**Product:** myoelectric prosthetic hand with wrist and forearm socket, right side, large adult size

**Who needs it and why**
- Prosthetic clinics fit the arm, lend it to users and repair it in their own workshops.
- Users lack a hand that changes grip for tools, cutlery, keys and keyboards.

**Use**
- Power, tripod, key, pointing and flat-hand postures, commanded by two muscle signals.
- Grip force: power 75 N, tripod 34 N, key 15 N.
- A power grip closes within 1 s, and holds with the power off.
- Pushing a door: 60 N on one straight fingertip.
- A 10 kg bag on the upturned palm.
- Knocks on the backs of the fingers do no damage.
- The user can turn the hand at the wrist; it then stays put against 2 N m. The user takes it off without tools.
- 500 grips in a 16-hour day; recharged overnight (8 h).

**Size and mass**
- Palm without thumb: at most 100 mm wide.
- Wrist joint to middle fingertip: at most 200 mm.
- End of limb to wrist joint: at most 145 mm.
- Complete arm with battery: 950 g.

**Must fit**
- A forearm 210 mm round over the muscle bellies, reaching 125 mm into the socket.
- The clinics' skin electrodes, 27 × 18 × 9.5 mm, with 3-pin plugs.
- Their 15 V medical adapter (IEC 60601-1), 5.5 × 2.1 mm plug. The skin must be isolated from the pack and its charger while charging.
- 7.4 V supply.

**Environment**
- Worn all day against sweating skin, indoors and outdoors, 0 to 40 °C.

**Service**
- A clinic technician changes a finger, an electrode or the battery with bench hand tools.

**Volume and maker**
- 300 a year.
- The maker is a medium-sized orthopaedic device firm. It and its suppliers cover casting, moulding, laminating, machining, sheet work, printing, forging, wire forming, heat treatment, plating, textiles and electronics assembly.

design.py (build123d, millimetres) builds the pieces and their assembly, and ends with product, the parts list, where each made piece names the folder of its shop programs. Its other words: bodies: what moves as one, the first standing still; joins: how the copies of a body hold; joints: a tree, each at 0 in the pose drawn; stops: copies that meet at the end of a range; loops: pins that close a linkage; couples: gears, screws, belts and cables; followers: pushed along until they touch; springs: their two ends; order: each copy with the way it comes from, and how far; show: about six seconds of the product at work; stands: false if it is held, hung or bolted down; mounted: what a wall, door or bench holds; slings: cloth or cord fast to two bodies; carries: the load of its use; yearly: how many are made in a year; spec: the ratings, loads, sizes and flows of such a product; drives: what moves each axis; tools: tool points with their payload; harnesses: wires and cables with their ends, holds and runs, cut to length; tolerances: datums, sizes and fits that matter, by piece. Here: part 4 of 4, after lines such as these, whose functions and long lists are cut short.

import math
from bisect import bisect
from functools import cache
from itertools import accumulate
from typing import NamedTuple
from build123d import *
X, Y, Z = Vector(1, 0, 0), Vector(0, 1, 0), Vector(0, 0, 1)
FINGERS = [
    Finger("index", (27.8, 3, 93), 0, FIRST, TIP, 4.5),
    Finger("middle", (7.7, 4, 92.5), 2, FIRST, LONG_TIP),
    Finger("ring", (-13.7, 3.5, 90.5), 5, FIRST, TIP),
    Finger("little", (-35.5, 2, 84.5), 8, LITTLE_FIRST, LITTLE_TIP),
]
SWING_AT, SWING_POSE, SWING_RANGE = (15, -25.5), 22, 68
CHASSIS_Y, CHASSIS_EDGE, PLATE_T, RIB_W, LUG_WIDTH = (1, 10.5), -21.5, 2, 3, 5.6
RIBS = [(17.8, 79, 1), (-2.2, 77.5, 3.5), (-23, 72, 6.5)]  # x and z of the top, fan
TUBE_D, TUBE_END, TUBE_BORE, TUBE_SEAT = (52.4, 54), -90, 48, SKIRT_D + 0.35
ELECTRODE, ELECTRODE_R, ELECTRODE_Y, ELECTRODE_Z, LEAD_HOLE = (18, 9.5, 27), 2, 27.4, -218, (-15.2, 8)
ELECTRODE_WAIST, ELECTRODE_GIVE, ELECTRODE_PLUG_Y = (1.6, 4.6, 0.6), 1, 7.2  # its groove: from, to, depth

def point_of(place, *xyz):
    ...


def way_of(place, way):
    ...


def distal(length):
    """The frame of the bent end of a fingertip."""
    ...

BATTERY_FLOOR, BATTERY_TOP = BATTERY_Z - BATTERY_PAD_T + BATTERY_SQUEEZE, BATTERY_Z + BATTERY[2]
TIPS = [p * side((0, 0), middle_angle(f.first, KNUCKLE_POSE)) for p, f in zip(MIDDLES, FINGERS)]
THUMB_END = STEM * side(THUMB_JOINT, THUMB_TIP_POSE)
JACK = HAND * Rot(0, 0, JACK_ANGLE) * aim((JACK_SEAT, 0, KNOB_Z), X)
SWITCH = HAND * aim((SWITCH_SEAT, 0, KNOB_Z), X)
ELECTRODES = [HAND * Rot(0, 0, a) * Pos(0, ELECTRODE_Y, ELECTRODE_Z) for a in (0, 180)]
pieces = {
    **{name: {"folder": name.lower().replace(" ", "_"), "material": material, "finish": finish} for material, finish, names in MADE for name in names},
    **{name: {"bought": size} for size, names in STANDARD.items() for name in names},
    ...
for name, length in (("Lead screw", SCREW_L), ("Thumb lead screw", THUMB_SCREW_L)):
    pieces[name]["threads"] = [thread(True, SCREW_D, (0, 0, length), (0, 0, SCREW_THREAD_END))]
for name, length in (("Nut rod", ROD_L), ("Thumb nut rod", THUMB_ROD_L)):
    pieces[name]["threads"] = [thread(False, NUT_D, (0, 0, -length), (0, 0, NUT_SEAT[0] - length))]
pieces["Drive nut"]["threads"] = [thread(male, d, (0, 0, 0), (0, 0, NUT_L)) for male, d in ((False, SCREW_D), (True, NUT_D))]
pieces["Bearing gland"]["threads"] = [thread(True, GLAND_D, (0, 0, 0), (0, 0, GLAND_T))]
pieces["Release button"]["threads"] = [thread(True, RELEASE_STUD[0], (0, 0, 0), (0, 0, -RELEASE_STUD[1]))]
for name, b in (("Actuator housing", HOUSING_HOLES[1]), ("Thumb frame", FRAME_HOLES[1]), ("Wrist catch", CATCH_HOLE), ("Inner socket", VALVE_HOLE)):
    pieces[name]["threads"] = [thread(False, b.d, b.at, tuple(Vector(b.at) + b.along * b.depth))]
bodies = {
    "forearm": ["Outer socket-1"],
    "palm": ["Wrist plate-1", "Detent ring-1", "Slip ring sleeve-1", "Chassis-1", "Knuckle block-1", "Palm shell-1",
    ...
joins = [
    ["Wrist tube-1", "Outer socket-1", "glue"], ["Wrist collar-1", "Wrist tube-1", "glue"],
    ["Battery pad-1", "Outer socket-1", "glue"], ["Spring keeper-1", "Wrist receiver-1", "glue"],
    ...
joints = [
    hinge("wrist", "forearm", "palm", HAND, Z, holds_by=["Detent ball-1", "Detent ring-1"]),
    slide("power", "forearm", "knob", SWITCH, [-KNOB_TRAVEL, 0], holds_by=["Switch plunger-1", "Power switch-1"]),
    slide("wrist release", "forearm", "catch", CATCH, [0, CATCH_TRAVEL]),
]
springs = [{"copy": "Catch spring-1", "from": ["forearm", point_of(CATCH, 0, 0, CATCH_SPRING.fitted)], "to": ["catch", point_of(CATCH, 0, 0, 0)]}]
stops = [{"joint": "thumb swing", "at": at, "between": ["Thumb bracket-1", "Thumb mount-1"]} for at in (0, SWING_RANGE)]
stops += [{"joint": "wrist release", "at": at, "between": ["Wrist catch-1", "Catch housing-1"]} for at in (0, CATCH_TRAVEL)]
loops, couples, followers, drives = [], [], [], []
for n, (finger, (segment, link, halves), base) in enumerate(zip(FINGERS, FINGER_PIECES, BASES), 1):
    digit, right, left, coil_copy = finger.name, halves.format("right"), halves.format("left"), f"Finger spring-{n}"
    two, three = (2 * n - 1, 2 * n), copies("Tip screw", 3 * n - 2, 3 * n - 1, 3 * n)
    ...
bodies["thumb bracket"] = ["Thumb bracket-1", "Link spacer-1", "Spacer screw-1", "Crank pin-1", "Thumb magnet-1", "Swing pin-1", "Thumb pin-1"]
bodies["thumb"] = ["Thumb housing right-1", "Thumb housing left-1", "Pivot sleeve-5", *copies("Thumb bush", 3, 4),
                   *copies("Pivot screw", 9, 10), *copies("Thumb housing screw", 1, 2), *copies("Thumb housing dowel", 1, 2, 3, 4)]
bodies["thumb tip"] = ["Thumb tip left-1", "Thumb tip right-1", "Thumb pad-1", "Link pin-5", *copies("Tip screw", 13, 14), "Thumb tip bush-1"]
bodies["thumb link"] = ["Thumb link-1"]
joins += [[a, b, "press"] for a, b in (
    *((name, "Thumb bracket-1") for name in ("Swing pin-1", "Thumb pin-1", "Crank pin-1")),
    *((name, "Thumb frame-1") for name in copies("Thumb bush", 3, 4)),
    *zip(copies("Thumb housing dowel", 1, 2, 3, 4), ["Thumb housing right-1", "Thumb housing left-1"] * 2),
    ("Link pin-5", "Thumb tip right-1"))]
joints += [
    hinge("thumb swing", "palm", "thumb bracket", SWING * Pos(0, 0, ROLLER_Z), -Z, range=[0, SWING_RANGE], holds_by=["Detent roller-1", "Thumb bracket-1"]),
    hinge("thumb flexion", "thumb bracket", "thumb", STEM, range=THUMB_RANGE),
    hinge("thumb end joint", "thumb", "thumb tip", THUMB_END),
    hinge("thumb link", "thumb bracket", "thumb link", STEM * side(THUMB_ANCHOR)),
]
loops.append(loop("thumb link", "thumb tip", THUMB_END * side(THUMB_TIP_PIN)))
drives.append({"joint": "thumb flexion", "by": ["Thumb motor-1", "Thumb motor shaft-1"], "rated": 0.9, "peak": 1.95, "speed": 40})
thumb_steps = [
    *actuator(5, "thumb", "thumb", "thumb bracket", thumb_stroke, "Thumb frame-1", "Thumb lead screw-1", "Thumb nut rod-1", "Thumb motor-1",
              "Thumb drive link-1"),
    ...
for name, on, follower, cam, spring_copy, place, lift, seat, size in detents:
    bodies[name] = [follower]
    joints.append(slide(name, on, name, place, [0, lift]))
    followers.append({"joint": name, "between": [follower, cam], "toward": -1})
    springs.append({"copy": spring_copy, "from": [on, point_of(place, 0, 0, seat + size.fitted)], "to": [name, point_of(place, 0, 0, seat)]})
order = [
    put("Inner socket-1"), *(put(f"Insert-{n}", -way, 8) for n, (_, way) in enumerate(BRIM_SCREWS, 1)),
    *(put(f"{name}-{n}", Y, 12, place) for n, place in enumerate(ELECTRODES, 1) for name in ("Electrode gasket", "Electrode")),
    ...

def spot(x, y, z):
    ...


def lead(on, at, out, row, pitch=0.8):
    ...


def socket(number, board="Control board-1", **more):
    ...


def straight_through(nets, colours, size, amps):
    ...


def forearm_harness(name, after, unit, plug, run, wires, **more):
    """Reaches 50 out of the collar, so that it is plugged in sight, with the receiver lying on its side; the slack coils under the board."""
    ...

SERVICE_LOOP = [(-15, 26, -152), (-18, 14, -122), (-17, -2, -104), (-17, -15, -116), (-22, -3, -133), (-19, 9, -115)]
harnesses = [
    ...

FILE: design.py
    # the loop beside the battery's pocket lets the inner socket come out by 90, past its plugs and tapes
    *(forearm_harness(f"{net.capitalize()} electrode", "Outer socket-1",
                      {"on": f"Electrode-{n}", "by": "JST SH 3", "at": point_of(ELECTRODES[n - 1], 0, ELECTRODE_PLUG_Y, ELECTRODE[2] / 2),
                       "out": Z, "row": X * s, "after": "Electrode-2"},
                      socket(n + 3, "Wrist board-1", keyed="either socket serves: swapping the plugs swaps opening and closing"),
                      [22, "tape", 185, *(spot(s * x, s * y, z) for x, y, z in SERVICE_LOOP), "seal", 145],
                      straight_through(["SKIN", net, "GND"], "red white black", "AWG28 silicone", (0.002, 0.001, 0.002)),
                      holds={"tape": {"by": "tape", "on": "Inner socket-1", "at": spot(-5 * s, 31 * s, -180), "along": Z, "after": "Electrode-2"},
                             "seal": {"by": "glue", "on": "Outer socket-1", "at": spot(s * LEAD_HOLE[0], s * LEAD_HOLE[1], TUBE_END - 1), "along": Z}})
      for n, net, s in ((1, "OPEN", 1), (2, "CLOSE", -1))),
    forearm_harness("Battery", "Strap screw-2", lead("Battery-1", spot(-1, 12, BATTERY_TOP), Z, X, 2.2), socket(1, "Wrist board-1"), [120],
                    [*straight_through(["CELL", "CELL_MINUS"], "red black", "AWG20 silicone", (5, 5)),
                     ["NTC", "unit.3", "plug.3", "AWG26 silicone yellow", 0.001]]),
    forearm_harness("Switch", "@tube", lead("Power switch-1", point_of(SWITCH, 0, 0, -11), -X, Z, 2.2), socket(2, "Wrist board-1"), [112],
                    straight_through(["BAT", "ARM"], "orange red", "AWG20 silicone", (5, 5))),
    forearm_harness("Charge", "Small panel nut-1",
                    {**lead("Charge socket-1", point_of(JACK, 0, 0, -13), way_of(JACK, -Z), Z, 3), "by": "solder"}, socket(3, "Wrist board-1"), [112],
                    straight_through(["ADAPTER", "ADAPTER_GND"], "red black", "AWG26 silicone", (0.4, 0.4))),
]


def grip(index, middle, ring, little, thumb):
    return {**{f"{f.name} knuckle": a for f, a in zip(FINGERS, (index, middle, ring, little))}, "thumb flexion": thumb}


product = {
    "name": "Myoelectric prosthetic hand with forearm socket",
    "yearly": 300,
    "pieces": pieces,
    "bodies": bodies,
    "joins": joins,
    "joints": joints,
    "stops": stops,
    "loops": loops,
    "couples": couples,
    "followers": followers,
    "springs": springs,
    "slings": [["Thumb boot-1", "palm", "thumb"]],  # it stretches, and its cuff is bonded to the thumb housing
    "drives": drives,
    # no weights but stall grips, a finger's half of the 34 N tripod and the 15 N key grip, which the screws then hold unpowered
    "tools": [*({"on": f"Finger pad-{n}", "at": point_of(p * distal(f.tip), 0, -6, 11), "payload_kg": 1.7} for n, (p, f) in enumerate(zip(TIPS, FINGERS), 1)),
              {"on": "Thumb pad-1", "at": point_of(THUMB_END, 0, -10.4, 20), "payload_kg": 1.5}],
    "harnesses": harnesses,
    "order": order,
    "show": [
        {"move": {"thumb swing": SWING_RANGE}, "seconds": 0.7},
        {"move": grip(29, 27.6, 72, 72, 14), "seconds": 1},  # tripod grip
        {"move": grip(0, 0, 0, 0, 0), "seconds": 1},
        {"move": {"thumb swing": 0, "wrist": -30}, "seconds": 0.7},
        {"move": grip(47, 60, 70, 72, 21.6), "seconds": 1},  # key grip
        {"move": grip(0, 72, 72, 72, 17), "seconds": 1},  # pointing
        {"move": {**grip(0, 0, 0, 0, 0), "wrist": 0}, "seconds": 1},
    ],
    "carries": [{"on": ["Knuckle block-1"], "newtons": 100, "way": [0, 1, 0]}],  # a 10 kg bag on the upturned hand
    # the three seats between chassis and knuckle block must bear together
    "tolerances": {name: {"features": [{"at": (x, CHASSIS_Y[0] + 1.5, z), "place": 0.015} for x, z, _ in RIBS]}
                   for name in ("Chassis", "Knuckle block")},
    "stands": False,
    "mounted": ["Inner socket-1"],
    "spec": {"grams": 950, "volts": 7.4},
}
